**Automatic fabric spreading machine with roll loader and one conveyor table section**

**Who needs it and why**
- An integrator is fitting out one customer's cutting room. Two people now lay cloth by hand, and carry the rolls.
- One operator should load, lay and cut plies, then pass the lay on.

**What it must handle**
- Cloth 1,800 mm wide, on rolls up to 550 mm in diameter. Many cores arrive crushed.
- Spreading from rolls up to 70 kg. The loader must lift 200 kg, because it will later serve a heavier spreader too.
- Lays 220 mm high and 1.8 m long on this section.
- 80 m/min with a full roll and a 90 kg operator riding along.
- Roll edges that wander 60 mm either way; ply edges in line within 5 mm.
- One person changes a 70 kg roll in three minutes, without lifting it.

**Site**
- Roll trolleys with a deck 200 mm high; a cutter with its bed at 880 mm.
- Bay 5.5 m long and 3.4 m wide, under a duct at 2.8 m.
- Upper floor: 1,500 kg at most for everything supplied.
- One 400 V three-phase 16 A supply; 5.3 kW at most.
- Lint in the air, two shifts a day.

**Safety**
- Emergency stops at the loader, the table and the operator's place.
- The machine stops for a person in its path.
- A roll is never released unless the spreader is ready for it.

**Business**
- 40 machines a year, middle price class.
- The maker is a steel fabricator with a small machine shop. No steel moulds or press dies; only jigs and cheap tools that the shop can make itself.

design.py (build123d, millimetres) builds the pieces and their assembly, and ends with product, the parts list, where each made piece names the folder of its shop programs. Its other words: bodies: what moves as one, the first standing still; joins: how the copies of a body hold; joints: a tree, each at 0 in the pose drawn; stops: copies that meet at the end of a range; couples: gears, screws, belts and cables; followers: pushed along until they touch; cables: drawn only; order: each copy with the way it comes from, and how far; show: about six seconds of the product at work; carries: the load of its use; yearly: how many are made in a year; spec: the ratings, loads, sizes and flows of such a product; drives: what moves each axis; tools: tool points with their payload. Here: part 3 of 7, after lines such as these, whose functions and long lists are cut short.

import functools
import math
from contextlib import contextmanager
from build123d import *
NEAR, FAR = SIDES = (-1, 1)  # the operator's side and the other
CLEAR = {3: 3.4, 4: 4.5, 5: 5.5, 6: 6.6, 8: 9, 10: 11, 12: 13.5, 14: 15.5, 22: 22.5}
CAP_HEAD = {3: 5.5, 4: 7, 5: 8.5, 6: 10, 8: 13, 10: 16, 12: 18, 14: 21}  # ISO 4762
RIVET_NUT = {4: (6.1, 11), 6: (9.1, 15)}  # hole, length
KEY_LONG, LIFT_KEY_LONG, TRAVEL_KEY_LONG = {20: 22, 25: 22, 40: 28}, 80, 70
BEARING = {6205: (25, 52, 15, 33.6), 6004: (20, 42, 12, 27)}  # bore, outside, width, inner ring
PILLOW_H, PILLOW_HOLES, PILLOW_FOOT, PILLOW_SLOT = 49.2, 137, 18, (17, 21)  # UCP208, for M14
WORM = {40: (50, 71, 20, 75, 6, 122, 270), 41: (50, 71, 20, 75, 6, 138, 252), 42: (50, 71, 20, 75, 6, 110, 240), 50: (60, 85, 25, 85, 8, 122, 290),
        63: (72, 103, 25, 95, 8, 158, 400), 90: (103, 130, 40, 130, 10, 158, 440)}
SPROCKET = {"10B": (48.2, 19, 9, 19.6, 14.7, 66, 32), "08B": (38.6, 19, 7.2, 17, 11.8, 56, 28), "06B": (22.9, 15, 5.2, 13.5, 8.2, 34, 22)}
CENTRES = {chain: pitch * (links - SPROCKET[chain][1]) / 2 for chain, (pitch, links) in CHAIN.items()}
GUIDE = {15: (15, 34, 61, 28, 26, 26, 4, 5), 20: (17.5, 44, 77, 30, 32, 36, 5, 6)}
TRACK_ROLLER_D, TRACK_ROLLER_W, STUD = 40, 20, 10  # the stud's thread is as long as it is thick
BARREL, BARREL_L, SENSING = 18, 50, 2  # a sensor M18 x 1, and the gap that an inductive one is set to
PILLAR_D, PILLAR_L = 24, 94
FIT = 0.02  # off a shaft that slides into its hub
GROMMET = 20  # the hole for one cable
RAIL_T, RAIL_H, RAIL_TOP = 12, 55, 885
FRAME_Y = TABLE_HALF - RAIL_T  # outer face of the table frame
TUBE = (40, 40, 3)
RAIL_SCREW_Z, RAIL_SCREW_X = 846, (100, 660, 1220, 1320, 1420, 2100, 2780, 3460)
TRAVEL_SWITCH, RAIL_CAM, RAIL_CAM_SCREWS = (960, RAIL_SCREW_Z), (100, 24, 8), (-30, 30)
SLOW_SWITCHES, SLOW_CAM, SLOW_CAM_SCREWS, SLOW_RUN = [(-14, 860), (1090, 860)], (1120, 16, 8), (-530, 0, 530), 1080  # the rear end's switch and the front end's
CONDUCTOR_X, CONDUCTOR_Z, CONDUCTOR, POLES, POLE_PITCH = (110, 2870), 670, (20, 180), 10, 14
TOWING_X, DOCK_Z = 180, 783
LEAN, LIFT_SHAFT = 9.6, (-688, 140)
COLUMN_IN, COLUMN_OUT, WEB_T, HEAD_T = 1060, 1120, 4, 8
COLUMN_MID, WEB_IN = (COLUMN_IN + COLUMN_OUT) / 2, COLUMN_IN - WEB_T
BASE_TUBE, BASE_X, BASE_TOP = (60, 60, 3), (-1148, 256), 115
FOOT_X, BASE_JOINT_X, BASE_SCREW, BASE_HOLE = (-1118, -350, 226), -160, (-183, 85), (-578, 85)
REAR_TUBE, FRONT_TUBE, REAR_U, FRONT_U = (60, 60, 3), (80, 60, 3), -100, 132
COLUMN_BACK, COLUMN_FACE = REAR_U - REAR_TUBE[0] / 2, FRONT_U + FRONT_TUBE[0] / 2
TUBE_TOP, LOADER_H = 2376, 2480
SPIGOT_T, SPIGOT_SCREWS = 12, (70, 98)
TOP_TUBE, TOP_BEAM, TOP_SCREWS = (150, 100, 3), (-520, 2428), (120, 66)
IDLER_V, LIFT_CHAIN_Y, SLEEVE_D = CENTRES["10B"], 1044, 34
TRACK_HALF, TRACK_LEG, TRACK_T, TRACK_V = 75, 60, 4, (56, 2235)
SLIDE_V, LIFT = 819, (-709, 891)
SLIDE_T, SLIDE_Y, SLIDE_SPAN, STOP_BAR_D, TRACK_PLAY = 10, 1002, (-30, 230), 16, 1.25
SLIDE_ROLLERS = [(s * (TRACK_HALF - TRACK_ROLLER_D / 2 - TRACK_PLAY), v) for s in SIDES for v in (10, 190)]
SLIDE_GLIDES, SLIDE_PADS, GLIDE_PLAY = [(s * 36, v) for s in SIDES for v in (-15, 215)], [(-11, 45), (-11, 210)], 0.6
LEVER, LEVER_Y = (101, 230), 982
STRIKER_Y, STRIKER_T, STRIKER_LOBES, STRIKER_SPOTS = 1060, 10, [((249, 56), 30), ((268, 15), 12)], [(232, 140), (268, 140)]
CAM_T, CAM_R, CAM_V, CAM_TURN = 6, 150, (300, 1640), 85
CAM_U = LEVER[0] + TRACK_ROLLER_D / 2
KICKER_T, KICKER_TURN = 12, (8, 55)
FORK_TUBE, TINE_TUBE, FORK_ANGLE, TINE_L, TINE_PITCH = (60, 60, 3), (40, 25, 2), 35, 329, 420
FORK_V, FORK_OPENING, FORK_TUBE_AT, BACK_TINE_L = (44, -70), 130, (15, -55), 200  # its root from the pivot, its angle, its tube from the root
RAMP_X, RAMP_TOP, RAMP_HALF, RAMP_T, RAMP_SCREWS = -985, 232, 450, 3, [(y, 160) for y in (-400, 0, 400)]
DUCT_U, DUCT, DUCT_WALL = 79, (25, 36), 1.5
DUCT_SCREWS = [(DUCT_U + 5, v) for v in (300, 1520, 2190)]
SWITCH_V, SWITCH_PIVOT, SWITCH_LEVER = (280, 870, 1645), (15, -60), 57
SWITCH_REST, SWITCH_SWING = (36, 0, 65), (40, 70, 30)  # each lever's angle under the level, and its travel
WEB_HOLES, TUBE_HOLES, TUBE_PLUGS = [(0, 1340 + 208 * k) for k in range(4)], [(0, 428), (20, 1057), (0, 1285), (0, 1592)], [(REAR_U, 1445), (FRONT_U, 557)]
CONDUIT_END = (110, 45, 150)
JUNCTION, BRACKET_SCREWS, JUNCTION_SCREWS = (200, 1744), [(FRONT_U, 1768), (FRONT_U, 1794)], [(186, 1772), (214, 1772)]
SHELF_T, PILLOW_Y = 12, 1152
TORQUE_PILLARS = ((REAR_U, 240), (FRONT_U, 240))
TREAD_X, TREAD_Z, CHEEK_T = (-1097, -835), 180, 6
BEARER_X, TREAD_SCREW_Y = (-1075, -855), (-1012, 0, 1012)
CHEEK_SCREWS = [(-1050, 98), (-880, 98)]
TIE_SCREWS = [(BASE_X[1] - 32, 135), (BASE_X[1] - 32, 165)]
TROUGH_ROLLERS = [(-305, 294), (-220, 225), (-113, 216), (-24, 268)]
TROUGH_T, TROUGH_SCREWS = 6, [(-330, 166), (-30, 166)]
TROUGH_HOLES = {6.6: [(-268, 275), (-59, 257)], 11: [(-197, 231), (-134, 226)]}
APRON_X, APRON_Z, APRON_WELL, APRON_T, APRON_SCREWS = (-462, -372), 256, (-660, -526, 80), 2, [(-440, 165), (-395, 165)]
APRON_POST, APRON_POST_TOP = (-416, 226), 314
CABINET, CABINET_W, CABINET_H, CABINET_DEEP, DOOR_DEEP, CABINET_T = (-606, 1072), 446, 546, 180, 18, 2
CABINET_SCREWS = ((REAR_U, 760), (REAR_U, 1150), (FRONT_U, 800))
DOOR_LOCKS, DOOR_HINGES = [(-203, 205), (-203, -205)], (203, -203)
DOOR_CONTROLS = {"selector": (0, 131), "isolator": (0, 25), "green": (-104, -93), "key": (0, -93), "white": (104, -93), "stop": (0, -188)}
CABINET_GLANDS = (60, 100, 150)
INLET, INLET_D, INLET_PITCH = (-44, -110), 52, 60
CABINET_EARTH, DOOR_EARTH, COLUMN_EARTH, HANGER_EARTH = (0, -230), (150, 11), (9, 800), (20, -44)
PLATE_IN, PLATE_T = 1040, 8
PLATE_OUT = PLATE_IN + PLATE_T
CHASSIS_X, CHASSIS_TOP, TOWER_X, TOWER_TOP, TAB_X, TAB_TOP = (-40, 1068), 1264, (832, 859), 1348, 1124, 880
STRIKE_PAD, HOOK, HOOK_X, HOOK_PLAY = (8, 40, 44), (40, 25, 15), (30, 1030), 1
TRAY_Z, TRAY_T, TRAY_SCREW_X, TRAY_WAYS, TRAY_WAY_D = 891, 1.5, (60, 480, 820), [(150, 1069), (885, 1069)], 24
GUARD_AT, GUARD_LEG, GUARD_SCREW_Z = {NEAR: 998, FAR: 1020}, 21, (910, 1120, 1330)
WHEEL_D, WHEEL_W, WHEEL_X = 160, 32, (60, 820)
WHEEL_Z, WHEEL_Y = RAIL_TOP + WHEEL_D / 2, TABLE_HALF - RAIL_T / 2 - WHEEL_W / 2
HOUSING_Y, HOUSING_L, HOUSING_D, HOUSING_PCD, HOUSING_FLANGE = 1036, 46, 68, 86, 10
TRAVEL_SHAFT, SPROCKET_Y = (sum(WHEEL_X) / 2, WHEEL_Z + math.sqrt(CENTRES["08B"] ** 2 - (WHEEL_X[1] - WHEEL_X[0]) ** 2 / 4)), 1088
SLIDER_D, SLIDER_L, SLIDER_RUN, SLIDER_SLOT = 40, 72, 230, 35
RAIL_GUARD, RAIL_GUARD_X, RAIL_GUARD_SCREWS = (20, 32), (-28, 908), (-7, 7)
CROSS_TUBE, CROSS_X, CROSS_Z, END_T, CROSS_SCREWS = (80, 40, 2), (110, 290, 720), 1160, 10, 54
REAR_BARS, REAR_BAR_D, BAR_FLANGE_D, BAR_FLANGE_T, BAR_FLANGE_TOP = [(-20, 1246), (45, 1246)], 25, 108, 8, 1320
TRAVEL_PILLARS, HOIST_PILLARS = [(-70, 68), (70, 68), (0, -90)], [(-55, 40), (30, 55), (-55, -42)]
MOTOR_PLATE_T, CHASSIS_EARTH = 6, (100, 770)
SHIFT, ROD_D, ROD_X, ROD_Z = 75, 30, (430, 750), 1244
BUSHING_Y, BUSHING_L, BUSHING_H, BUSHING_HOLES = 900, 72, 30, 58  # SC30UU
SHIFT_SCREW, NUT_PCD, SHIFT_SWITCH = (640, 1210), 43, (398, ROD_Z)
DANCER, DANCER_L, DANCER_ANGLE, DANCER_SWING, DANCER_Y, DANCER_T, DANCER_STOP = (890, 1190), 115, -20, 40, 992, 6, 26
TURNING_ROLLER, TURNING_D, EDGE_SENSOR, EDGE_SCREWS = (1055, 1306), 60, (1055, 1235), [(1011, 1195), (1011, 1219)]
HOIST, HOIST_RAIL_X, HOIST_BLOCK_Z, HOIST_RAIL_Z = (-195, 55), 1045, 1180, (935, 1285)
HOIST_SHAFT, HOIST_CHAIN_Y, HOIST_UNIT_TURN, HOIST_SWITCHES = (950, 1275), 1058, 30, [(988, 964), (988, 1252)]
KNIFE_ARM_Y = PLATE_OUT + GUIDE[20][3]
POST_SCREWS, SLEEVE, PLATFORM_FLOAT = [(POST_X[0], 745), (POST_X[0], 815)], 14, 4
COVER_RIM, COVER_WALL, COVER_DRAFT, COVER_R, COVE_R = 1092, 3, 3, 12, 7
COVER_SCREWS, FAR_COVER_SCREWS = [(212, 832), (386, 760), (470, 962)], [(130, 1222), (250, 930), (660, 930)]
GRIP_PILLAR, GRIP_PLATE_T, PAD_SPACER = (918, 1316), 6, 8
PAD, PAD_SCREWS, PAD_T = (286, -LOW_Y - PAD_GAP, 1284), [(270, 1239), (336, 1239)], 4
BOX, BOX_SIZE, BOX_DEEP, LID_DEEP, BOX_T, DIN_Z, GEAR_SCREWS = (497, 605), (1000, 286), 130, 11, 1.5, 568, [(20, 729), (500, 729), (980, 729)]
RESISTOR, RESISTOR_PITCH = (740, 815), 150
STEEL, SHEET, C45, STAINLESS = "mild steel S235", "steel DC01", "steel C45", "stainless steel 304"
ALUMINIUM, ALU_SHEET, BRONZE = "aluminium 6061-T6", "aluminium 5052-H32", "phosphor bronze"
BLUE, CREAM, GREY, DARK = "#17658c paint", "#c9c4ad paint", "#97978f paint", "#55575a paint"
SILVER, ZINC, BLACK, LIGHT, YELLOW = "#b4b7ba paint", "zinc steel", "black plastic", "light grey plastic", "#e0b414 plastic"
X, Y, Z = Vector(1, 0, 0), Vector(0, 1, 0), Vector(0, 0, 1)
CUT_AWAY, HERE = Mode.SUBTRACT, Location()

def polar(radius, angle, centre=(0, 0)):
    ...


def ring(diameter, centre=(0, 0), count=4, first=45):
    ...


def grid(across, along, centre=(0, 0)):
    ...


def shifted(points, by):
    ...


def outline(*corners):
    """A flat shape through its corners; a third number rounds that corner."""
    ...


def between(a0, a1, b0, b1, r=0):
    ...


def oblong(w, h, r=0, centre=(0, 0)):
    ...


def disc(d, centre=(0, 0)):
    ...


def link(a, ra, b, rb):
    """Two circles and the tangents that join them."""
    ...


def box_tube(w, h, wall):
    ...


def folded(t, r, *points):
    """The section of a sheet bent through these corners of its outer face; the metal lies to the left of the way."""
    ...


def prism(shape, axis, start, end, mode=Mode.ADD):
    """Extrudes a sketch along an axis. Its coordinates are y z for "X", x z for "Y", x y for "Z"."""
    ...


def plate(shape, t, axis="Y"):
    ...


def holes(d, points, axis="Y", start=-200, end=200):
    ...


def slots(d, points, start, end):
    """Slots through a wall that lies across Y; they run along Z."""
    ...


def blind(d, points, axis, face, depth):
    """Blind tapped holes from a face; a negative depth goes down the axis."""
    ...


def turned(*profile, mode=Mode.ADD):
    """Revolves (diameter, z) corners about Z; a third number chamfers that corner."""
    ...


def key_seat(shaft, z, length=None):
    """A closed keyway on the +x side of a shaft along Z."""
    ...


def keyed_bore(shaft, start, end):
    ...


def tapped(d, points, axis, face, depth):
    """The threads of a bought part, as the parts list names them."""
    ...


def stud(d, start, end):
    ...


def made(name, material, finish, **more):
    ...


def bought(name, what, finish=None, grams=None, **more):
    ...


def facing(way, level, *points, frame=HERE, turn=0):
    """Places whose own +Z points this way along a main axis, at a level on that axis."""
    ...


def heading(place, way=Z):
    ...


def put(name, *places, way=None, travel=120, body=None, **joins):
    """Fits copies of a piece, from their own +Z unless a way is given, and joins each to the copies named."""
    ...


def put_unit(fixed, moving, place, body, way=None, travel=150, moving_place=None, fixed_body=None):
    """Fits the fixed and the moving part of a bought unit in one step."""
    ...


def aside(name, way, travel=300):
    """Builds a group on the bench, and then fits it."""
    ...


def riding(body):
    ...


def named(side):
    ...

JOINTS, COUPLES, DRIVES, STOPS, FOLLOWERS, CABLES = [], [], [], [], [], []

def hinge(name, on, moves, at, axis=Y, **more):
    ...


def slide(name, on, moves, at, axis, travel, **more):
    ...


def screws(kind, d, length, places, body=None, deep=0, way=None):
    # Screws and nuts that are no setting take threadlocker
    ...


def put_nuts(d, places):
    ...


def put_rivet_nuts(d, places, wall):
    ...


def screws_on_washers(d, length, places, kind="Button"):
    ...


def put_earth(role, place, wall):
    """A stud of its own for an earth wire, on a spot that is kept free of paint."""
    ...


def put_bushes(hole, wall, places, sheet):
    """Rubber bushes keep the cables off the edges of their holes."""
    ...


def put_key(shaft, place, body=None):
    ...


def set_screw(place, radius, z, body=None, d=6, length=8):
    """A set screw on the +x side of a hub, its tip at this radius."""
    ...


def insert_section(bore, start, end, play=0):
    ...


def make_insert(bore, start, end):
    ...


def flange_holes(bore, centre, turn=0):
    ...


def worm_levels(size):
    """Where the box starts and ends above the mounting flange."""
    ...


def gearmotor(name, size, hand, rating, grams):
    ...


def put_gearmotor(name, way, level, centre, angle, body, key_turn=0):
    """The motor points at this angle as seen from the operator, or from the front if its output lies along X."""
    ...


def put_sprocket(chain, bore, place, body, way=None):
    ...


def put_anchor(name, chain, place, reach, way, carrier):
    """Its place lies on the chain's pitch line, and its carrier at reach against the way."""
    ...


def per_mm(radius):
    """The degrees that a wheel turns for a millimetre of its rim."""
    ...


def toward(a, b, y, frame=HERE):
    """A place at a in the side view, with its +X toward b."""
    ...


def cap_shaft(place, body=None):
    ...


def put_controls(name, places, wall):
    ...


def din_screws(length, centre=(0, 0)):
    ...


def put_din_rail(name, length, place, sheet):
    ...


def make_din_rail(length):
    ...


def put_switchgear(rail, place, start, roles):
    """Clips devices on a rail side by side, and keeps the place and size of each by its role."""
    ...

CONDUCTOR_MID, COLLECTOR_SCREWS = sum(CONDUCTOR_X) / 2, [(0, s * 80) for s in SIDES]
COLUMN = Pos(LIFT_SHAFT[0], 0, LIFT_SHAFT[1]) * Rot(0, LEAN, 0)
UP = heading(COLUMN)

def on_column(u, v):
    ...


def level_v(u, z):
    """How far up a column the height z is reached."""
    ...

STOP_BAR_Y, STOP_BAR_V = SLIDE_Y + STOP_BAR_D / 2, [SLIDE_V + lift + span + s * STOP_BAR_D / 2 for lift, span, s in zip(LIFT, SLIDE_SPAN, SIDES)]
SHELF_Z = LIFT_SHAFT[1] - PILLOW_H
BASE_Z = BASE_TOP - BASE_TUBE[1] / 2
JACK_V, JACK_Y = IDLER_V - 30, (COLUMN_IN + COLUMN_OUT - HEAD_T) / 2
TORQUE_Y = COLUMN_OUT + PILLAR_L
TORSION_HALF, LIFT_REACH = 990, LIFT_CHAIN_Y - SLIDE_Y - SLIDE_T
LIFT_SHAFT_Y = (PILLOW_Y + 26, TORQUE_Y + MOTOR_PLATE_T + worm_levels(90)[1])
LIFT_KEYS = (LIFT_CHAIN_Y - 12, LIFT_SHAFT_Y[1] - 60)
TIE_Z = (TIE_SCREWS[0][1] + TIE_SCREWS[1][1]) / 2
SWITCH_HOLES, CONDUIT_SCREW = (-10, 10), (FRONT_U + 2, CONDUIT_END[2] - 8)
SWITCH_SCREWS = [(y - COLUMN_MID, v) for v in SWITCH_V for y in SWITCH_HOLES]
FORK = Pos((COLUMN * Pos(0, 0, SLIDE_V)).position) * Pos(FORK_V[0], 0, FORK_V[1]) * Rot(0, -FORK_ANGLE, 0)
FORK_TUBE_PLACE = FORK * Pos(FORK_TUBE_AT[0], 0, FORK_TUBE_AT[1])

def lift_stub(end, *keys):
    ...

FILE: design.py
@made("Lift stub", "structural steel S355", BLUE)
def make_lift_stub():
    return lift_stub(LIFT_SHAFT_Y[0], LIFT_KEYS[0])


@made("Lift drive stub", "structural steel S355", BLUE)
def make_lift_drive_stub():
    return lift_stub(LIFT_SHAFT_Y[1], *LIFT_KEYS)


@made("Torsion tube", STEEL, BLUE)
def make_torsion_tube():
    with BuildPart() as part:
        plate(disc(48.3), 2 * TORSION_HALF, "Z")
        holes(40.3, [(0, 0)], "Z", -TORSION_HALF, TORSION_HALF)
    return part.part


@bought("Pillow block", "pillow block ball bearing unit UCP208", BLUE, 1400)
def make_pillow_block():
    run = (PILLOW_SLOT[1] - PILLOW_SLOT[0]) / 2
    with BuildPart() as part:
        plate(between(-PILLOW_H, -PILLOW_H + PILLOW_FOOT, -92, 92, 3), 52, "Z")
        plate(outline((-PILLOW_H + 5, -56), (0, -48), (0, 48), (-PILLOW_H + 5, 56)), 32, "Z")
        plate(disc(2 * PILLOW_H - 0.4), 36, "Z")
        turned((0, -30), (54.2, -30), *insert_section(40, -12, 40, 0.2)[1:], (0, 40), mode=CUT_AWAY)
        for y in (-PILLOW_HOLES / 2, PILLOW_HOLES / 2):
            prism(link((y - run, 0), PILLOW_SLOT[0] / 2, (y + run, 0), PILLOW_SLOT[0] / 2), "X", -PILLOW_H, -PILLOW_H + PILLOW_FOOT, CUT_AWAY)
    return part.part


bought("Pillow insert", "pillow block ball bearing unit UCP208", "steel", threads=tapped(5, [(0, 22.4)], "X", 20, 7))(functools.partial(make_insert, 40, -12, 26))
gearmotor("Lift", 90, 1, "size 90, 50:1, brake motor 400 V 0.75 kW", 25000)


@made("Idler axle", C45, ZINC)
def make_idler_axle():
    length = COLUMN_OUT - LIFT_CHAIN_Y + 9.5
    with BuildPart() as part:
        turned((0, -4), (28, -4, 0.5), (28, 0), (20 - FIT, 0), (20 - FIT, length, 1), (0, length))
        blind(8, [(0, 0)], "Z", length, -16)
    return part.part


@made("Idler sleeve", "free-cutting steel 11SMnPb30", ZINC)
def make_idler_sleeve():
    """It stands between web and head, which the axle's screw clamps; the jack screw bears on it."""
    length = COLUMN_OUT - HEAD_T - COLUMN_IN
    with BuildPart() as part:
        turned((20.2, 0, 0.5), (SLEEVE_D, 0, 0.5), (SLEEVE_D, length, 0.5), (20.2, length, 0.5))
    return part.part


@bought("Cable duct", "PVC trunking 25 x 36", "#c2bca6 plastic", 600, material="PVC")
def make_cable_duct():
    low, middle, high = shifted(DUCT_SCREWS, (-DUCT_U, 0))
    with BuildPart() as part:
        prism(box_tube(*DUCT, DUCT_WALL), "Z", 20, level_v(DUCT_U, TUBE_TOP) - 6)
        holes(CLEAR[4], [middle])
        slots(CLEAR[4], [low, high], 0, DUCT[1])  # in its back
        holes(8, [low, middle, high], "Y", -DUCT[1], 0)
    return part.part


LIMIT = "limit switch with sprung roller lever, one break and one make contact, 24 V"


@bought("Limit switch", LIMIT, BLACK, 100)
def make_limit_switch():
    """It lies on the plane x = 0, the head downward."""
    with BuildPart() as part:
        prism(between(0, 30, -15, 15, 3), "Z", -50, 14)
        prism(between(3, 27, -13, 13, 3), "Z", -68, -50)
        prism(disc(17, (15, 0)), "Z", 14, 34)
        holes(6.1, [SWITCH_PIVOT], "Y", 0, 13)
        holes(CLEAR[4], [(y, 0) for y in SWITCH_HOLES], "X")
    return part.part


@bought("Switch lever", LIMIT, BLACK, 10)
def make_switch_lever():
    """It stands beside the switch's body, and swings past it."""
    with BuildPart() as part:
        prism(disc(6), "Y", 0.1, 17)
        prism(link((0, 0), 7, (SWITCH_LEVER, 0), 4), "Y", 16, 19)
        prism(disc(18, (SWITCH_LEVER, 0)), "Y", 19, 30)
    return part.part


@made("Switch bracket", STAINLESS, "stainless steel")
def make_switch_bracket():
    with BuildPart() as part:
        plate(outline((100, 1756, 3), (226, 1756, 3), (226, 1786, 3), (170, 1806, 3), (100, 1806, 3)), 3)
        holes(CLEAR[4], BRACKET_SCREWS + JUNCTION_SCREWS)
    return part.part


@bought("Junction box", "junction box 54 x 84 x 40 with terminals", LIGHT, 90, threads=tapped(4, JUNCTION_SCREWS, "Y", 0, 10))
def make_junction_box():
    with BuildPart() as part:
        prism(oblong(54, 84, 7, JUNCTION), "Y", 0, 40)
        holes(4, JUNCTION_SCREWS, "Y", 0, 10)
    return part.part


@bought("Conduit end", "end fitting for a conduit of 24, with cable grip and lug", "#a9a597 plastic", 60)
def make_conduit_end():
    u, low, high = CONDUIT_END
    with BuildPart() as part:
        prism(disc(27, (u, -15)), "Z", low, high)
        prism(between(u - 6, CONDUIT_SCREW[0] + 7, high - 16, high, 3), "Y", 0, -3)
        holes(CLEAR[4], [CONDUIT_SCREW])
    return part.part

@bought("Power inlet", "panel inlet IEC 60309, 16 A 400 V, 3 phases, neutral and earth, flange 75 x 75", "#b8342a plastic", 140)
def make_power_inlet():
    with BuildPart() as part:
        prism(oblong(75, 75, 8), "Z", 0, 6)
        turned((0, -30), (INLET_D - 2, -30, 2), (INLET_D - 2, 0), (62, 0), (62, 43, 1), (56.5, 43), (56.5, 6), (0, 6))
        for k, spot in enumerate(ring(26.5, count=5, first=0)):
            prism(disc(5 if k else 7, spot), "Z", 6, 41)
        holes(CLEAR[4], grid(INLET_PITCH, INLET_PITCH), "Z")
    return part.part


@made("Trough plate", STEEL, CREAM)
def make_trough_plate():
    with BuildPart() as part:
        plate(outline((-368, 150, 4), (11, 121, 4), (26, 324, 4), (-305, 351, 4), (-362, 274, 4)), TROUGH_T)
        holes(CLEAR[8], TROUGH_ROLLERS)
        holes(CLEAR[6], TROUGH_SCREWS)
        for d, spots in TROUGH_HOLES.items():
            holes(d, spots)
    return part.part


@made("Apron", SHEET, CREAM)
def make_apron():
    """A sheet between the forks and the trough, with a foot at each end, a lip in front and a well behind that the forks sink into."""
    (back, front), (tail, knee, floor), t, foot = APRON_X, APRON_WELL, APRON_T, FRAME_Y + APRON_T
    with BuildPart() as part:
        prism(folded(t, t, (foot, 150), (foot, APRON_Z), (-foot, APRON_Z), (-foot, 150)), "X", back + 6, front - 6)
        prism(folded(t, t, (front, APRON_Z - 40), (front, APRON_Z), (back, APRON_Z), (knee, floor), (tail, floor)), "Y", -LEVER_Y + 10, LEVER_Y - 10)
        holes(CLEAR[6], [*APRON_SCREWS, APRON_POST], "Y", -1100, 1100)
    return part.part


@made("Apron post", STEEL, CREAM)
def make_apron_post():
    """It keeps the cloth from running off the apron's end."""
    with BuildPart() as part:
        plate(outline((-16, -14, 4), (16, -14, 4), (10, APRON_POST_TOP - APRON_POST[1], 3), (-10, APRON_POST_TOP - APRON_POST[1], 3)), 4)
        holes(CLEAR[6], [(0, 0)])
    return part.part


def tray(w, h, deep, t):
    """A sheet on the plane y = 0 with four flanges toward -y and open corners."""
    gap = 2 * t + 0.5
    prism(folded(t, t, (w / 2, -deep), (w / 2, 0), (-w / 2, 0), (-w / 2, -deep)), "Z", -h / 2 + gap, h / 2 - gap)
    prism(folded(t, t, (-deep, -h / 2), (0, -h / 2), (0, h / 2), (-deep, h / 2)), "X", -w / 2 + gap, w / 2 - gap)


CABINET_RAIL, BODY_DEEP = 400, CABINET_DEEP - DOOR_DEEP - 1
CABINET_HOLES = shifted([on_column(*p) for p in CABINET_SCREWS], (-CABINET[0], -CABINET[1]))
CABINET_RAIL_Z, HINGE_HOLES, GLAND_Y = 90, (10, -8), -45
CABINET_WAYS = (28, [(x, GLAND_Y) for x in CABINET_GLANDS]), (22, [(x, GLAND_Y) for x in CABINET_GLANDS[1:]])  # in its floor and its roof


@made("Cabinet", SHEET, "#aaa99c paint")
def make_cabinet():
    with BuildPart() as part:
        tray(CABINET_W, CABINET_H, BODY_DEEP, CABINET_T)
        holes(CLEAR[6], [*CABINET_HOLES, CABINET_EARTH])
        holes(RIVET_NUT[4][0], din_screws(CABINET_RAIL, (0, CABINET_RAIL_Z)))
        holes(RIVET_NUT[4][0], [(-BODY_DEEP + HINGE_HOLES[0], z) for z in DOOR_HINGES], "X", 0, CABINET_W)
        holes(CLEAR[6], DOOR_LOCKS)
        holes(INLET_D, [INLET], "X", -CABINET_W, 0)
        holes(CLEAR[4], grid(INLET_PITCH, INLET_PITCH, INLET), "X", -CABINET_W, 0)
        for side, (hole, spots) in zip(SIDES, CABINET_WAYS):
            holes(hole, spots, "Z", 0, side * CABINET_H)
    return part.part


@made("Cabinet door", SHEET, "#aaa99c paint")
def make_cabinet_door():
    """Drawn from behind: it is turned half round about Z to hang."""
    with BuildPart() as part:
        tray(CABINET_W, CABINET_H, DOOR_DEEP, CABINET_T)
        holes(CLEAR[22], [(-x, z) for x, z in DOOR_CONTROLS.values()])
        holes(CLEAR[6], [(-x, z) for x, z in DOOR_LOCKS])
        holes(RIVET_NUT[4][0], [(-CABINET_DEEP + BODY_DEEP - HINGE_HOLES[1], z) for z in DOOR_HINGES], "X", -CABINET_W, 0)
        holes(CLEAR[6], [(-DOOR_EARTH[0], -DOOR_EARTH[1])], "Z", -CABINET_H, 0)
    return part.part


@made("Lock pillar", ALUMINIUM, "aluminium")
def make_lock_pillar():
    length = CABINET_DEEP - 2 * CABINET_T
    with BuildPart() as part:
        prism(disc(16), "Z", 0, length)
        blind(6, [(0, 0)], "Z", 0, 14)
        blind(6, [(0, 0)], "Z", length, -14)
    return part.part


@bought("Door lock", "cabinet screw lock M6 for a double-bit key", BLACK, 20, threads=stud(6, 0, -12))
def make_door_lock():
    with BuildPart() as part:
        turned((0, -12), (6, -12, 0.6), (6, 0), (26, 0), (24, 6), (15, 6), (15, 2), (6, 2), (6, 5), (0, 5))
    return part.part


@bought("Door hinge", "leaf hinge 36 x 44", "#aaa99c paint", 35)
def make_door_hinge():
    with BuildPart() as part:
        prism(oblong(36, 44, 3), "X", 0, 2)
        prism(disc(7, (3.6, 0)), "Z", -22, 22)
        holes(CLEAR[4], [(y, 0) for y in HINGE_HOLES], "X")
    return part.part


bought("Cabinet rail", "DIN rail 35 x 7.5", ZINC)(functools.partial(make_din_rail, CABINET_RAIL))


def build_trough():
    with aside("apron", Z, 250):
        put("Apron", HERE)
        for side in SIDES:
            put("Apron post", Pos(APRON_POST[0], side * (FRAME_Y + APRON_T + 2), APRON_POST[1]), way=Y * side)
            screws("Button", 6, 16, facing(Y * side, side * (FRAME_Y + APRON_T + 4), APRON_POST))
            put_nuts(6, facing(Y * -side, side * FRAME_Y, APRON_POST))
    for side in SIDES:
        screws("Button", 6, 16, facing(Y * side, side * (FRAME_Y + APRON_T), *APRON_SCREWS))
        put("Trough plate", Pos(0, side * (FRAME_Y + TROUGH_T / 2), 0), way=Y * side, travel=20)
        screws("Button", 6, 20, facing(Y * side, side * (FRAME_Y + TROUGH_T), *TROUGH_SCREWS))
    put("Trough roller", *facing(Y, 0, *TROUGH_ROLLERS), way=Z, travel=250)
    for side in SIDES:
        screws("Cap", 8, 20, facing(Y * side, side * (FRAME_Y + TROUGH_T), *TROUGH_ROLLERS))


def put_stop_bar(side, v, way):
    """It crosses a column's track, and ends the slide's travel."""
    spot = (side * STOP_BAR_Y, v)
    bar = put("Stop bar", *facing(X, -TRACK_HALF, spot, frame=COLUMN), way=way, travel=30 if v < SLIDE_V else 310)
    for s in SIDES:
        screws("Button", 8, 20, facing(X * s, s * (TRACK_HALF + TRACK_T), spot, frame=COLUMN))
    return bar


def put_base_feet(side, rail, end, foot_x):
    """The foot at this end of the base has a gusset toward the middle."""
    feet = put("Base foot", *[Pos(x, side * COLUMN_MID, 0) for x in foot_x], way=-Z, weld=rail)
    corner = Pos(foot_x[0] - end * BASE_TUBE[0] / 2, side * (COLUMN_OUT - 9), BASE_TOP - BASE_TUBE[1])
    put("Foot gusset", corner * Rot(0, 0, 90 + 90 * end), way=-Z, weld=rail + feet[:1])


def build_loader():
    build_trough()
    stops = {}
    for side in SIDES:
        out, mid = Y * side, side * COLUMN_MID
        at = lambda y, u=0, v=0: COLUMN * Pos(u, side * y, v)
        with aside(f"{named(side)} loader side", out):
            rail = put("Base rail", Pos(0, mid, BASE_Z))
            put_base_feet(side, rail, -1, FOOT_X[:2])
            put("Column spigot", *[at(COLUMN_OUT - REAR_TUBE[2] - SPIGOT_T / 2, u, level_v(u, BASE_TOP)) for u in (REAR_U, FRONT_U)], weld=rail)
            put("Bearing shelf", Pos(LIFT_SHAFT[0], side * PILLOW_Y, SHELF_Z), way=out, weld=rail)
            with aside(f"{named(side)} base link", X, 80):
                extension = put("Base link", Pos(0, mid, BASE_Z))
                put("Base spigot", Pos(BASE_JOINT_X, side * (COLUMN_OUT - BASE_TUBE[2] - 4), BASE_Z), way=-X, weld=extension)
                put_base_feet(side, extension, 1, FOOT_X[2:])
                put("Table tie angle", Plane((BASE_X[1], side * FRAME_Y, TIE_Z), x_dir=X, z_dir=Z * side).location, way=X, weld=extension)
            screws("Button", 8, 12, facing(out, side * COLUMN_OUT, BASE_SCREW))
            put_rivet_nuts(6, facing(-out, side * COLUMN_IN, *CHEEK_SCREWS), rail)
            with aside(f"{named(side)} column", UP, 200):
                web = put("Column web", at(COLUMN_IN - WEB_T / 2))
                tubes = put("Rear column tube", at(COLUMN_MID, REAR_U, level_v(REAR_U, BASE_TOP)), way=out, weld=web)
                tubes += put("Front column tube", at(COLUMN_MID, FRONT_U, level_v(FRONT_U, BASE_TOP)), way=out, weld=web)
                jack = put("Jack plate", at(JACK_Y, 0, JACK_V), way=out, weld=web)
                put("Column head", at(COLUMN_OUT - HEAD_T / 2), way=out, weld=tubes + jack)
                for s in SIDES:
                    corner = Plane((s * (TRACK_HALF + TRACK_T), side * (WEB_IN - TRACK_LEG), sum(TRACK_V) / 2), x_dir=X * -s, z_dir=Z * -s * side)
                    track = put("Lift track", COLUMN * corner.location, way=-out, weld=web)
                put("Tip kicker", at(LEVER_Y + STUD + TRACK_ROLLER_W - KICKER_T / 2, CAM_U, CAM_V[1]), way=-out, weld=track)
                for tube, spot in zip(tubes, TUBE_PLUGS):
                    put("Hole plug", *facing(out, side * COLUMN_OUT, spot, frame=COLUMN), travel=10, press=[tube])
                cam = put("Tip cam", at(WEB_IN - TRACK_LEG / 2, CAM_U, CAM_V[1]), way=-out, weld=web)
                put("Cam rib", at(WEB_IN - TRACK_LEG + 10, CAM_U, CAM_V[1]), way=-out, weld=cam)
                stops[side] = put_stop_bar(side, STOP_BAR_V[0], -UP)
                if side == NEAR:
                    put_earth("column", facing(out, -COLUMN_IN, COLUMN_EARTH, frame=COLUMN, turn=180)[0], WEB_T)
                    put_rivet_nuts(6, facing(out, -COLUMN_OUT, *CABINET_SCREWS[:2], frame=COLUMN), tubes[:1])
                    put_rivet_nuts(6, facing(out, -COLUMN_OUT, CABINET_SCREWS[2], frame=COLUMN), tubes[1:])
                    put_rivet_nuts(4, facing(out, -COLUMN_OUT, *BRACKET_SCREWS, CONDUIT_SCREW, frame=COLUMN), tubes[1:])
                    put_rivet_nuts(4, facing(X, COLUMN_FACE, *SWITCH_SCREWS, frame=COLUMN), tubes[1:])
                else:
                    for tube, spot in zip(tubes, TORQUE_PILLARS):
                        put("Torque pillar", *facing(out, COLUMN_OUT, spot, frame=COLUMN), weld=[tube])
            screws("Button", 8, 16, facing(out, side * COLUMN_OUT, *[(u, level_v(u, BASE_TOP) + v) for u in (REAR_U, FRONT_U) for v in SPIGOT_SCREWS], frame=COLUMN))
        screws_on_washers(6, 20, facing(out, side * (FRAME_Y + 5), *TIE_SCREWS))
        if side == NEAR:
            sprockets = put_lift_shaft()
    with aside("tread frame", Z):
        bearers = put("Tread bearer", Pos(BEARER_X[0], 0, TREAD_Z - TUBE[1] / 2)) + put("Tread bearer", Pos(BEARER_X[1], 0, TREAD_Z - TUBE[1] / 2))
        for side in SIDES:
            put("Tread cheek", Pos(0, side * (COLUMN_IN - CHEEK_T / 2), 0), way=Y * side, weld=bearers)
        for bearer, x in zip(bearers, BEARER_X):
            put_rivet_nuts(6, facing(Z, TREAD_Z, *[(x, y) for y in TREAD_SCREW_Y]), [bearer])
        put_rivet_nuts(6, facing(X, TREAD_X[1], *RAMP_SCREWS), bearers[1:])
    for side in SIDES:
        screws("Button", 6, 20, facing(Y * -side, side * (COLUMN_IN - CHEEK_T), *CHEEK_SCREWS))
    put("Chequer plate", Pos(sum(TREAD_X) / 2, 0, TREAD_Z))
    screws("Button", 6, 16, facing(Z, TREAD_Z + 3, *[(x, y) for x in BEARER_X for y in TREAD_SCREW_Y]))
    put("Roll ramp", HERE, way=Z)
    screws("Button", 6, 16, facing(X, TREAD_X[1] + RAMP_T, *RAMP_SCREWS))
    build_lift(sprockets, stops)
    build_cabinet()


def put_lift_shaft():
    sprockets = {}
    with riding("lift shaft"), aside("lift shaft", Y, 2600):
        tube = put("Torsion tube", *facing(Y, 0, LIFT_SHAFT))
        for side, name in zip(SIDES, ("Lift stub", "Lift drive stub")):
            put(name, *facing(Y * side, 0, LIFT_SHAFT), weld=tube)
        for side in SIDES:
            put_key(40, facing(Y * side, side * LIFT_KEYS[0], LIFT_SHAFT)[0])
            sprockets[side] = put_sprocket("10B", 40, facing(Y * -side, side * (LIFT_CHAIN_Y + 4.5), LIFT_SHAFT)[0], None, Y * side)
    return sprockets


def build_lift(sprockets, stops):
    pivot = COLUMN * Pos(0, 0, SLIDE_V)
    tine_y = [k * TINE_PITCH for k in range(-2, 3)]
    slides, anchors, rollers = {}, {}, {}
    with aside("forks", UP, 1800):
        with riding("fork"):
            tube = put("Fork tube", FORK_TUBE_PLACE)
            for y in tine_y:
                front = put("Fork tine", FORK * Pos(0, y, 0), weld=tube)
                put("Back tine", FORK * Pos(0, y, 0) * Rot(0, -FORK_OPENING, 0) * Rot(180, 0, 0), way=-X, weld=front)
            for side in SIDES:
                lever = put(f"{named(side).title()} fork lever", pivot * Pos(0, side * (LEVER_Y + STUD / 2), 0), way=Y * side, weld=tube)
                put("Fork pin", *facing(Y * side, side * (LEVER_Y + STUD), (0, 0), frame=pivot), weld=lever)
        for side in SIDES:
            out = Y * side
            with riding("lift slide"), aside(f"{named(side)} slide", out, 40):
                slides[side] = put("Lift slide", pivot * Pos(0, side * (SLIDE_Y + SLIDE_T / 2), 0))
                anchors[side] = put_anchor("Chain anchor", "10B", pivot * Pos(SPROCKET["10B"][0], side * LIFT_CHAIN_Y, 100), LIFT_REACH, out, slides[side])
                put("Fork bush", *facing(out, side * SLIDE_Y, (0, 0), frame=pivot), way=-out, press=slides[side])
                put("Track roller", *facing(out, side * (SLIDE_Y + SLIDE_T), *SLIDE_ROLLERS, frame=pivot))
                put("Glide button", *facing(-out, side * SLIDE_Y, *SLIDE_GLIDES, frame=pivot), travel=12, press=slides[side])
                put("Slide pad", *facing(out, side * (SLIDE_Y + SLIDE_T), *SLIDE_PADS, frame=pivot))
                screws("Button", 8, 30, facing(-out, side * SLIDE_Y, *SLIDE_PADS, frame=pivot))
    for side in SIDES:
        stops[side] += put_stop_bar(side, STOP_BAR_V[1], UP)
    with riding("fork"):
        for side in SIDES:
            rollers[side] = put("Track roller", *facing(Y * side, side * (LEVER_Y + STUD), LEVER, frame=pivot), way=[Y * side * (STUD + 2), UP * 120, Y * side * -150])
        with aside("striker", heading(COLUMN, X), 100):
            striker = put("Striker", pivot * Pos(0, -STRIKER_Y - STRIKER_T / 2, 0))
            put("Striker pillar", *facing(Y, -STRIKER_Y, *STRIKER_SPOTS, frame=pivot))
            screws("Button", 8, 20, facing(-Y, -STRIKER_Y - STRIKER_T, *STRIKER_SPOTS, frame=pivot))
        screws("Button", 8, 20, facing(Y, -LEVER_Y, *STRIKER_SPOTS, frame=pivot))
    for side in SIDES:
        out = Y * side
        place = facing(out, side * PILLOW_Y, LIFT_SHAFT)[0]
        put_unit("Pillow block", "Pillow insert", place, "lift shaft", travel=300)
        bolts = [(LIFT_SHAFT[0] + s * PILLOW_HOLES / 2, side * PILLOW_Y) for s in SIDES]
        screws_on_washers(14, 50, facing(Z, SHELF_Z + PILLOW_FOOT, *bolts), "Cap")
        put_nuts(14, facing(-Z, SHELF_Z - SHELF_T, *bolts))
        set_screw(place, 20, 22.4, "lift shaft", 5, 6)
    put("Long key 40", *facing(Y, LIFT_KEYS[1], LIFT_SHAFT), way=Z, travel=12, body="lift shaft")
    with aside("lift drive", Y, 220):
        put("Torque plate", COLUMN * Pos(0, TORQUE_Y + MOTOR_PLATE_T / 2, 0))
        motor = put_gearmotor("Lift", Y, TORQUE_Y + MOTOR_PLATE_T, LIFT_SHAFT, 180 - LEAN, "lift shaft")
        screws("Button", 10, 20, facing(-Y, TORQUE_Y, *ring(WORM[90][3]), frame=COLUMN))
    screws("Cap", 8, 20, facing(Y, TORQUE_Y + MOTOR_PLATE_T, *TORQUE_PILLARS, frame=COLUMN))
    slide("lift", "frame", "lift slide", pivot.position, UP, LIFT)
    hinge("fork tip", "lift slide", "fork", pivot.position, range=[0, 46])
    hinge("lift shaft", "frame", "lift shaft", COLUMN.position)
    FOLLOWERS.append({"joint": "fork tip", "between": [rollers[NEAR][0], "Tip cam-1"], "toward": 1})
    STOPS.extend({"joint": "lift", "at": end, "between": [slides[NEAR][0], stop]} for end, stop in zip(LIFT, stops[NEAR]))
    DRIVES.append({"joint": "lift", "by": motor, "rated": 3600, "peak": 6500, "speed": 141, "brake": True})
    for side in SIDES:
        out, top, body = Y * side, (0, IDLER_V), f"{named(side)} lift idler"
        put("Idler sleeve", *facing(out, side * COLUMN_IN, top, frame=COLUMN), way=UP)
        with aside(body, -out, 100):
            put("Idler axle", *facing(out, side * (LIFT_CHAIN_Y - 10), top, frame=COLUMN))
            _, idler = put_unit("Idler race 10B", "Idler sprocket 10B", facing(out, side * LIFT_CHAIN_Y, top, frame=COLUMN)[0], body)
        cap_shaft(facing(out, side * COLUMN_OUT, top, frame=COLUMN)[0])
        with aside(f"{named(side)} lift jack", -UP, 30):
            screws("Hex", 10, 70, facing(-Z, IDLER_V - SLEEVE_D / 2 - 70, (0, side * JACK_Y), frame=COLUMN))
            put("Nut M10", *facing(-Z, JACK_V - 5, (0, side * JACK_Y), frame=COLUMN), way=UP, travel=35)
        chain = put("Chain 10B", toward((0, 0), top, side * LIFT_CHAIN_Y, COLUMN), way="wound")
        hinge(body, "frame", body, (COLUMN * Pos(0, side * LIFT_CHAIN_Y, IDLER_V)).position)
        COUPLES.append({"follows": body, "drive": "lift shaft", "between": [idler, sprockets[side]], "belt": chain[0]})
        if side == NEAR:
            COUPLES.append({"follows": "lift shaft", "drive": "lift", "between": [sprockets[side], anchors[side]], "belt": chain[0], "ratio": -per_mm(SPROCKET["10B"][0])})
    with aside("top beam", Z):
        beam = put("Top beam", Pos(TOP_BEAM[0], 0, TOP_BEAM[1]))
        for side in SIDES:
            put("Top beam end", Pos(TOP_BEAM[0], side * (COLUMN_OUT - HEAD_T - END_T / 2), TOP_BEAM[1]), way=Y * side, weld=beam)
    for side in SIDES:
        screws("Button", 8, 20, facing(Y * side, side * COLUMN_OUT, *grid(*TOP_SCREWS, TOP_BEAM)))
    put("Cable duct", COLUMN * Pos(DUCT_U, -COLUMN_IN - DUCT[1] / 2, 0), way=-Y, travel=70)
    screws("Button", 4, 6, facing(-Y, -COLUMN_IN - DUCT_WALL, *DUCT_SCREWS, frame=COLUMN), deep=DUCT[1])
    for height, v, rest, swing in zip(("low", "middle", "top"), SWITCH_V, SWITCH_REST, SWITCH_SWING):
        body, place = f"{height} switch", COLUMN * Pos(COLUMN_FACE, -COLUMN_MID, v)
        spindle = place * Pos(SWITCH_PIVOT[0], 0, SWITCH_PIVOT[1]) * Rot(0, rest, 0)
        _, lever = put_unit("Limit switch", "Switch lever", place, body, way=-Y, travel=70, moving_place=spindle)
        hinge(body, "frame", body, spindle.position, range=[0, swing])
        FOLLOWERS.append({"joint": body, "between": [lever, striker[0]], "toward": -1})
    screws("Cap", 4, 40, facing(X, COLUMN_FACE + 30, *SWITCH_SCREWS, frame=COLUMN))
    with aside("junction box", -Y, 80):
        put("Switch bracket", COLUMN * Pos(0, -COLUMN_OUT - 1.5, 0))
        put("Junction box", COLUMN * Pos(0, -COLUMN_OUT, 0), way=Y)
        screws("Button", 4, 10, facing(-Y, -COLUMN_OUT - 3, *JUNCTION_SCREWS, frame=COLUMN))
    put("Conduit end", COLUMN * Pos(0, -COLUMN_OUT, 0), way=-Y)
    screws("Button", 4, 12, facing(-Y, -COLUMN_OUT - 3, *BRACKET_SCREWS, CONDUIT_SCREW, frame=COLUMN))


def build_cabinet():
    back = Pos(CABINET[0], -COLUMN_OUT, CABINET[1])
    hinge_screws = lambda out, *leaves: facing(X, CABINET_W / 2 + out, *[(y - BODY_DEEP, z) for z in DOOR_HINGES for y in leaves], frame=back)
    with aside("cabinet", -Y):
        case = put("Cabinet", back)
        for side, (hole, spots) in zip(SIDES, CABINET_WAYS):
            put_bushes(hole, CABINET_T, facing(Z * side, side * CABINET_H / 2, *spots, frame=back), case)
        put("Lock pillar", *facing(-Y, -CABINET_T, *DOOR_LOCKS, frame=back), travel=200)
        screws("Button", 6, 12, facing(Y, 0, *DOOR_LOCKS, frame=back))
        place = back * Pos(0, -CABINET_T, CABINET_RAIL_Z) * Rot(90, 0, 0)
        rail = put_din_rail("Cabinet rail", CABINET_RAIL, place, case)
        put_rivet_nuts(4, hinge_screws(0, HINGE_HOLES[0]), case)
        put_earth("cabinet", facing(-Y, -CABINET_T, CABINET_EARTH, frame=back)[0], CABINET_T)
        put_switchgear(rail, place, -198, {"loader breaker": "Breaker", "loader supply": "Power supply", "stops": "Safety relay", "loader main": "Main contactor",
                                           "interlock": "Interlock relay", "lift": "Reversing contactor", "belt": "Reversing contactor"})
        put("Power inlet", *facing(-X, -CABINET_W / 2, INLET, frame=back), travel=50)
        screws("Button", 4, 16, facing(-X, -CABINET_W / 2 - 6, *grid(INLET_PITCH, INLET_PITCH, INLET), frame=back))
        put_nuts(4, facing(X, CABINET_T - CABINET_W / 2, *grid(INLET_PITCH, INLET_PITCH, INLET), frame=back))
    screws("Button", 6, 16, facing(-Y, -CABINET_T, *CABINET_HOLES, frame=back))
    with aside("cabinet door", -Y):
        door = put("Cabinet door", back * Pos(0, -CABINET_DEEP, 0) * Rot(0, 0, 180))
        put_rivet_nuts(4, hinge_screws(0, HINGE_HOLES[1]), door)
        put_earth("door", facing(Z, CABINET_T - CABINET_H / 2, (DOOR_EARTH[0], DOOR_EARTH[1] - CABINET_DEEP), frame=back, turn=180)[0], CABINET_T)
        for role, name in (("selector", "Selector"), ("isolator", "Isolator"), ("green", "Green button"), ("key", "Key switch"), ("white", "White button"), ("stop", "Stop button")):
            put_controls(name, facing(-Y, -CABINET_DEEP, DOOR_CONTROLS[role], frame=back), CABINET_T)
    put("Door lock", *facing(-Y, -CABINET_DEEP, *DOOR_LOCKS, frame=back), travel=20)
    put("Door hinge", *[back * Pos(CABINET_W / 2, -BODY_DEEP, z) for z in DOOR_HINGES], way=X, travel=20)
    screws("Button", 4, 12, hinge_screws(2, *HINGE_HOLES))


# ======================================================================== chassis and travel drive
WHEELS = [(x, WHEEL_Z) for x in WHEEL_X]
CROSS_HOLES = [(x + s * CROSS_SCREWS / 2, CROSS_Z) for x in CROSS_X for s in SIDES]
ROD_ENDS = [(x, ROD_Z) for x in ROD_X]
HOIST_IDLER = (HOIST_SHAFT[0], HOIST_SHAFT[1] - CENTRES["06B"])
HOIST_RAIL_MID, HOIST_RAIL_SCREWS = sum(HOIST_RAIL_Z) / 2, (-150, -90, -30, 150)
HOIST_STOPS = [(HOIST_RAIL_X - 18, HOIST_BLOCK_Z + end + s * (GUIDE[20][2] + CAP_HEAD[8]) / 2) for s, end in zip(SIDES, HOIST)]
DANCER_PIN, DANCER_SENSOR = (DANCER[0], DANCER[1] - DANCER_STOP), polar(46, 140, DANCER)
RAIL_GUARD_Z, CHAIN_SLOPE = RAIL_TOP + 3 + RAIL_GUARD[1] / 2, math.degrees(math.asin((TRAVEL_SHAFT[1] - WHEEL_Z) / CENTRES["08B"]))
RAIL_GUARD_HOLES = [(x, RAIL_GUARD_Z + z) for x in RAIL_GUARD_X for z in RAIL_GUARD_SCREWS]
EDGE_CABLE = (900, 1075)
FAIRING_SCREWS, FAIRING_REAR_SCREW, FAIRING_T = {CHASSIS_TOP: (100, 560, 800), TOWER_TOP: (980,)}, 930, 2
HOOK_Z, TRAY_SCREWS = RAIL_TOP - RAIL_H - HOOK_PLAY - HOOK[2] / 2, [(x, TRAY_Z - 10) for x in TRAY_SCREW_X]
HOOK_SCREWS, TOWING_SCREWS = [(x + s * 10, HOOK_Z) for x in HOOK_X for s in SIDES], [(TOWING_X, 822), (TOWING_X, 850)]
GUARD_HOLES = {side: [(x - side * 13, z) for z in GUARD_SCREW_Z] for side, x in GUARD_AT.items()}
TURNING_SCREWS, RESISTOR_SCREWS = ring(20, TURNING_ROLLER, 2, 90), ring(RESISTOR_PITCH, RESISTOR, 2, 0)
CABLE_WAYS, CABLE_WAY_D, LOOP_HOLE, LOOP_HOLE_D = [(x, CROSS_Z) for x in CROSS_X[:2]], 32, (625, 1165), 40
MOTOR_PLATE_Y = PLATE_OUT + PILLAR_L
TOOTH_08B, LONG_08B = SPROCKET["08B"][2], SPROCKET["08B"][6]
TRAVEL_SPROCKETS = ((-1, SPROCKET_Y + TOOTH_08B), (1, SPROCKET_Y + LONG_08B - TOOTH_08B))  # which way the hub points, and where the teeth start
TRAVEL_KEYS = [level + way * LONG_08B / 2 for way, level in TRAVEL_SPROCKETS]
TRAVEL_OUTPUT = MOTOR_PLATE_Y + MOTOR_PLATE_T + sum(worm_levels(63)) / 2
AXLE_IN, AXLE_OUT = WHEEL_Y - HOUSING_Y, SPROCKET_Y + LONG_08B - HOUSING_Y


def slider(end, taken_up=0):
    """The place of a slider on the upper run of the rear or the front chain."""
    radius, height = SPROCKET["08B"][0], SPROCKET["08B"][4]
    return polar(radius + (height + SLIDER_D) / 2 - taken_up, 90 - end * CHAIN_SLOPE, polar(SLIDER_RUN, 90 - end * (90 + CHAIN_SLOPE), TRAVEL_SHAFT))


def chassis_plate(*foot):
    """What both side plates share; foot gives their lower corners."""
    plate(outline(*foot, (TAB_X, TAB_TOP), (CHASSIS_X[1], TAB_TOP, 8), (CHASSIS_X[1], TOWER_TOP, 15), (TOWER_X[1], TOWER_TOP, 8), (TOWER_X[0], CHASSIS_TOP), (CHASSIS_X[0], CHASSIS_TOP, 4)), PLATE_T)
    prism(oblong(2 * STRIKE_PAD[0], STRIKE_PAD[2] + 1, 0, (CHASSIS_X[0], RAIL_SCREW_Z)), "Y", -10, 10, CUT_AWAY)
    holes(HOUSING_D + 0.4, WHEELS)
    holes(CABLE_WAY_D, [TRAVEL_SHAFT, HOIST_SHAFT, *CABLE_WAYS])
    holes(CLEAR[8], CROSS_HOLES + REAR_BARS + [DANCER, DANCER_PIN])
    holes(CLEAR[6], HOOK_SCREWS + TURNING_SCREWS)
    holes(CLEAR[10], ROD_ENDS + flange_holes(20, HOIST_SHAFT, HOIST_UNIT_TURN))
    holes(CLEAR[14], flange_holes(25, TRAVEL_SHAFT))
    holes(CLEAR[12], [HOIST_IDLER])
    holes(CLEAR[5], RAIL_GUARD_HOLES)
    holes(BARREL, [SHIFT_SWITCH])
    for end in SIDES:
        prism(link(slider(end, -2), CLEAR[8] / 2, slider(end, SLIDER_SLOT), CLEAR[8] / 2), "Y", -10, 10, CUT_AWAY)
    holes(8, [p for wheel in WHEELS for p in ring(HOUSING_PCD, wheel)] + HOIST_STOPS)
    holes(5, [(HOIST_RAIL_X, HOIST_RAIL_MID + z) for z in HOIST_RAIL_SCREWS])
    holes(4, TRAY_SCREWS)
    for top, spots in FAIRING_SCREWS.items():
        blind(4, [(x, 0) for x in spots], "Z", top, -10)
    blind(4, [(0, FAIRING_REAR_SCREW)], "X", CHASSIS_X[0], 10)

@made("Near side plate", STEEL, BLUE)
def make_near_side_plate():
    with BuildPart() as part:
        chassis_plate((CHASSIS_X[0], 718, 8), (TAB_X, 718, 8))
        holes(BARREL, [DANCER_SENSOR, TRAVEL_SWITCH, *HOIST_SWITCHES])
        holes(CLEAR[10], [GRIP_PILLAR, *PAD_SCREWS])
        holes(CLEAR[6], [CHASSIS_EARTH])
        holes(LOOP_HOLE_D, [LOOP_HOLE])
        holes(GROMMET, [EDGE_CABLE])
        holes(CLEAR[8], COVER_SCREWS)
        for x, z in POST_SCREWS:
            prism(link((x, z - PLATFORM_FLOAT + 0.2), SLEEVE / 2 + 0.2, (x, z + PLATFORM_FLOAT - 0.2), SLEEVE / 2 + 0.2), "Y", -10, 10, CUT_AWAY)
        holes(CLEAR[5], EDGE_SCREWS)
        holes(5, GEAR_SCREWS + RESISTOR_SCREWS)
        holes(4, GUARD_HOLES[NEAR])
    return part.part


@made("Far side plate", STEEL, BLUE)
def make_far_side_plate():
    with BuildPart() as part:
        chassis_plate((CHASSIS_X[0], 804, 4), (230, 804, 8), (294, 868, 8), (880, 868, 8), (944, 804, 8), (TAB_X, 804, 4))
        holes(BARREL, SLOW_SWITCHES)
        holes(8, TOWING_SCREWS)
        holes(4, GUARD_HOLES[FAR])
        holes(CABLE_WAY_D, [SHIFT_SCREW])
        holes(CLEAR[6], ring(WORM[42][3], SHIFT_SCREW))
        holes(CLEAR[8], shifted(TRAVEL_PILLARS, TRAVEL_SHAFT) + shifted(HOIST_PILLARS, HOIST_SHAFT) + FAR_COVER_SCREWS)
    return part.part


@made("Strike pad", STEEL, BLUE)
def make_strike_pad():
    """It meets a buffer."""
    with BuildPart() as part:
        plate(oblong(*STRIKE_PAD[1:], 3), STRIKE_PAD[0], "X")
    return part.part


@made("Rail hook", STEEL, ZINC)
def make_rail_hook():
    """It reaches under the rail, and keeps the wheels on it."""
    with BuildPart() as part:
        prism(oblong(HOOK[0], HOOK[2]), "Z", 0, HOOK[1])
        blind(6, [(s * 10, 0) for s in SIDES], "Z", 0, 14)
    return part.part


@made("Towing arm", STEEL, BLUE)
def make_towing_arm():
    with BuildPart() as part:
        plate(between(TOWING_X - 30, TOWING_X + 30, CONDUCTOR_Z - CONDUCTOR[1] / 2 - 4, 864, 6), 5)
        holes(CLEAR[8], TOWING_SCREWS)
        holes(CLEAR[6], shifted(COLLECTOR_SCREWS, (TOWING_X, CONDUCTOR_Z)))
    return part.part


def fairing(side):
    """It closes the gap between a side plate and its cover, on top and at the back."""
    back, top, crown, y = CHASSIS_X[0] - FAIRING_T, CHASSIS_TOP + FAIRING_T, TOWER_TOP + FAIRING_T, side * (PLATE_IN + PLATE_T / 2)
    with BuildPart() as part:
        prism(folded(FAIRING_T, 3, (GUARD_AT[side], crown), (TOWER_X[1] - 4, crown), (TOWER_X[0] - 4, top), (back, top), (back, TRAY_Z)), "Y", side * (PLATE_IN - 4), side * (COVER_RIM - 1))
        for level, spots in FAIRING_SCREWS.items():
            holes(CLEAR[4], [(x, y) for x in spots], "Z", level, level + FAIRING_T)
        holes(CLEAR[4], [(y, FAIRING_REAR_SCREW)], "X")
    return part.part


@made("Near fairing", SHEET, CREAM)
def make_near_fairing():
    return fairing(NEAR)


@made("Far fairing", SHEET, CREAM)
def make_far_fairing():
    return fairing(FAR)


@made("Tower guard", SHEET, CREAM)
def make_tower_guard():
    """It closes that gap in front of the hoist's chain, but for the slot that the knife arm runs in."""
    with BuildPart() as part:
        prism(folded(FAIRING_T, 2, (GUARD_LEG, 0), (0, 0), (0, PLATE_OUT + 1.5 - KNIFE_ARM_Y)), "Z", TRAY_Z + 1, TOWER_TOP - 1)
        holes(CLEAR[4], shifted(GUARD_HOLES[NEAR], (-GUARD_AT[NEAR], 0)))
        holes(CLEAR[5], shifted(EDGE_SCREWS, (-GUARD_AT[NEAR], 0)))
    return part.part


def chain_tray(side, front, *corners):
    """It closes the gap under the chains."""
    way = [(side * y, z) for y, z in ((PLATE_OUT, TRAY_Z - 16), (PLATE_OUT, TRAY_Z), *corners)]
    prism(folded(TRAY_T, TRAY_T, *way[::-side]), "X", CHASSIS_X[0] + 4, front)
    holes(CLEAR[4], TRAY_SCREWS, "Y", side * PLATE_IN, side * (PLATE_OUT + TRAY_T))


@made("Near chain tray", "galvanised steel DX51D", ZINC)
def make_near_chain_tray():
    with BuildPart() as part:
        chain_tray(NEAR, GUARD_AT[NEAR] - 8, (1124, TRAY_Z), (1124, 1015))
        holes(22, COVER_SCREWS[2:], "Y", -1130, -1110)
    return part.part


@made("Far chain tray", "galvanised steel DX51D", ZINC)
def make_far_chain_tray():
    with BuildPart() as part:
        chain_tray(FAR, GUARD_AT[FAR], (COVER_RIM - 1, TRAY_Z))
        holes(TRAY_WAY_D, TRAY_WAYS, "Z", TRAY_Z - TRAY_T, TRAY_Z)
    return part.part


@made("Cross beam", STEEL, BLUE)
def make_cross_beam():
    with BuildPart() as part:
        plate(box_tube(*CROSS_TUBE), 2 * (PLATE_IN - END_T))
    return part.part


@made("Cross beam end", STEEL, BLUE)
def make_cross_beam_end():
    with BuildPart() as part:
        plate(oblong(CROSS_TUBE[0], CROSS_TUBE[1] + 10, 4), END_T)
        holes(CABLE_WAY_D, [(0, 0)])
        holes(8, [(s * CROSS_SCREWS / 2, 0) for s in SIDES])
    return part.part


def tie_bar(d, length, thread):
    with BuildPart() as part:
        prism(disc(d), "Z", 0, length)
        blind(thread, [(0, 0)], "Z", 0, 2.5 * thread)
        blind(thread, [(0, 0)], "Z", length, -2.5 * thread)
    return part.part


@made("Rear bar", ALUMINIUM, "aluminium")
def make_rear_bar():
    return tie_bar(REAR_BAR_D, 2 * PLATE_IN, 8)


@made("Bar flange", STEEL, BLUE)
def make_bar_flange():
    """It keeps the cloth on the rear bars, at their far end."""
    with BuildPart() as part:
        plate(disc(BAR_FLANGE_D, REAR_BARS[1]), BAR_FLANGE_T)
        plate(between(CHASSIS_X[0], REAR_BARS[1][0] - 20, REAR_BARS[0][1] - 22, BAR_FLANGE_TOP, 4), BAR_FLANGE_T)
        holes(REAR_BAR_D + 0.2, REAR_BARS)
    return part.part


@made("Shift rod", "hardened shaft steel", "steel")
def make_shift_rod():
    return tie_bar(ROD_D, 2 * PLATE_IN, 10)


@made("Motor pillar", ALUMINIUM, "aluminium")
def make_motor_pillar():
    return tie_bar(PILLAR_D, PILLAR_L, 8)


@made("Shift stop", "free-cutting steel 11SMnPb30", "steel")
def make_shift_stop():
    length = PLATE_IN - BUSHING_Y - BUSHING_L / 2 - SHIFT
    with BuildPart() as part:
        turned((ROD_D + 0.08, 0, 0.6), (38, 0, 0.5), (38, length, 0.5), (ROD_D + 0.08, length, 0.6))
    return part.part


@made("Chain slider", "acetal (POM)", "white plastic")
def make_chain_slider():
    """It is pushed along its slot until the chain is taut."""
    with BuildPart() as part:
        prism(disc(SLIDER_D), "Z", 0, SLIDER_L)
        holes(CLEAR[8], [(0, 0)], "Z")
    return part.part


@made("Rail guard", ALUMINIUM, "aluminium")
def make_rail_guard():
    """It runs just over the rail, and keeps fingers from under a wheel."""
    with BuildPart() as part:
        prism(oblong(*RAIL_GUARD[::-1]), "Z", 0, PLATE_IN - FRAME_Y)
        blind(5, [(z, 0) for z in RAIL_GUARD_SCREWS], "Z", 0, 12)
    return part.part


@made("Wheel housing", STEEL, ZINC)
def make_wheel_housing():
    seat, width = BEARING[6205][1] - FIT, BEARING[6205][2]  # N7
    face = PLATE_OUT - HOUSING_Y
    with BuildPart() as part:
        turned((seat, 0, 0.6), (HOUSING_D, 0, 1), (HOUSING_D, face), (104, face), (104, face + HOUSING_FLANGE, 1), (HOUSING_D, face + HOUSING_FLANGE), (HOUSING_D, HOUSING_L, 1),
               (seat, HOUSING_L, 0.6), (seat, HOUSING_L - width), (46, HOUSING_L - width), (46, width), (seat, width))
        holes(CLEAR[8], ring(HOUSING_PCD), "Z")
    return part.part


@made("Wheel axle", C45, "steel")
def make_wheel_axle():
    collar = AXLE_IN + WHEEL_W
    with BuildPart() as part:
        turned((0, AXLE_IN), (25.04, AXLE_IN, 1), (25.04, collar), (32, collar), (32, 0), (25, 0), (25, HOUSING_L), (25 - FIT, HOUSING_L), (25 - FIT, AXLE_OUT, 1), (0, AXLE_OUT))
        key_seat(25, AXLE_IN + WHEEL_W / 2)
        key_seat(25, AXLE_OUT - LONG_08B / 2)
    return part.part


@made("Axle spacer", "free-cutting steel 11SMnPb30", "steel")
def make_axle_spacer():
    length = SPROCKET_Y - HOUSING_Y - HOUSING_L
    with BuildPart() as part:
        turned((25.2, 0, 0.4), (32, 0, 0.4), (32, length, 0.4), (25.2, length, 0.4))
    return part.part


def wheel(*tread):
    with BuildPart() as part:
        turned((0, 0), *tread, (0, WHEEL_W))
        keyed_bore(25, 0, WHEEL_W)
    return part.part


@made("Grooved wheel", C45, "blackened steel")
def make_grooved_wheel():
    flange, wall = WHEEL_D + 14, (WHEEL_W - RAIL_T - 0.6) / 2
    return wheel((flange, 0, 2), (flange, wall), (WHEEL_D, wall), (WHEEL_D, WHEEL_W - wall), (flange, WHEEL_W - wall), (flange, WHEEL_W, 2))


@made("Plain wheel", C45, "blackened steel")
def make_plain_wheel():
    return wheel((WHEEL_D, 0, 2), (WHEEL_D, WHEEL_W, 2))


@made("Travel shaft", C45, "steel")
def make_travel_shaft():
    with BuildPart() as part:
        prism(disc(25), "Z", -TRAVEL_KEYS[1] - LONG_08B / 2 - 2, TRAVEL_OUTPUT + 52)
        for z in [s * y for s in SIDES for y in TRAVEL_KEYS]:
            key_seat(25, z)
        key_seat(25, TRAVEL_OUTPUT, TRAVEL_KEY_LONG)
    return part.part


def motor_plate(size, pillars, *corners):
    with BuildPart() as part:
        plate(outline(*corners), MOTOR_PLATE_T)
        holes(CABLE_WAY_D, [(0, 0)])
        holes(CLEAR[WORM[size][4]], ring(WORM[size][3]))
        holes(CLEAR[8], pillars)
    return part.part


@made("Travel motor plate", STEEL, BLUE)
def make_travel_motor_plate():
    return motor_plate(63, TRAVEL_PILLARS, (-85, 83, 14), (-60, -50, 14), (0, -114, 18), (60, -50, 14), (85, 83, 14))


gearmotor("Travel", 63, -1, "size 63, 7.5:1, brake motor 400 V 1.1 kW with encoder, brake set to 6 Nm", 19000)
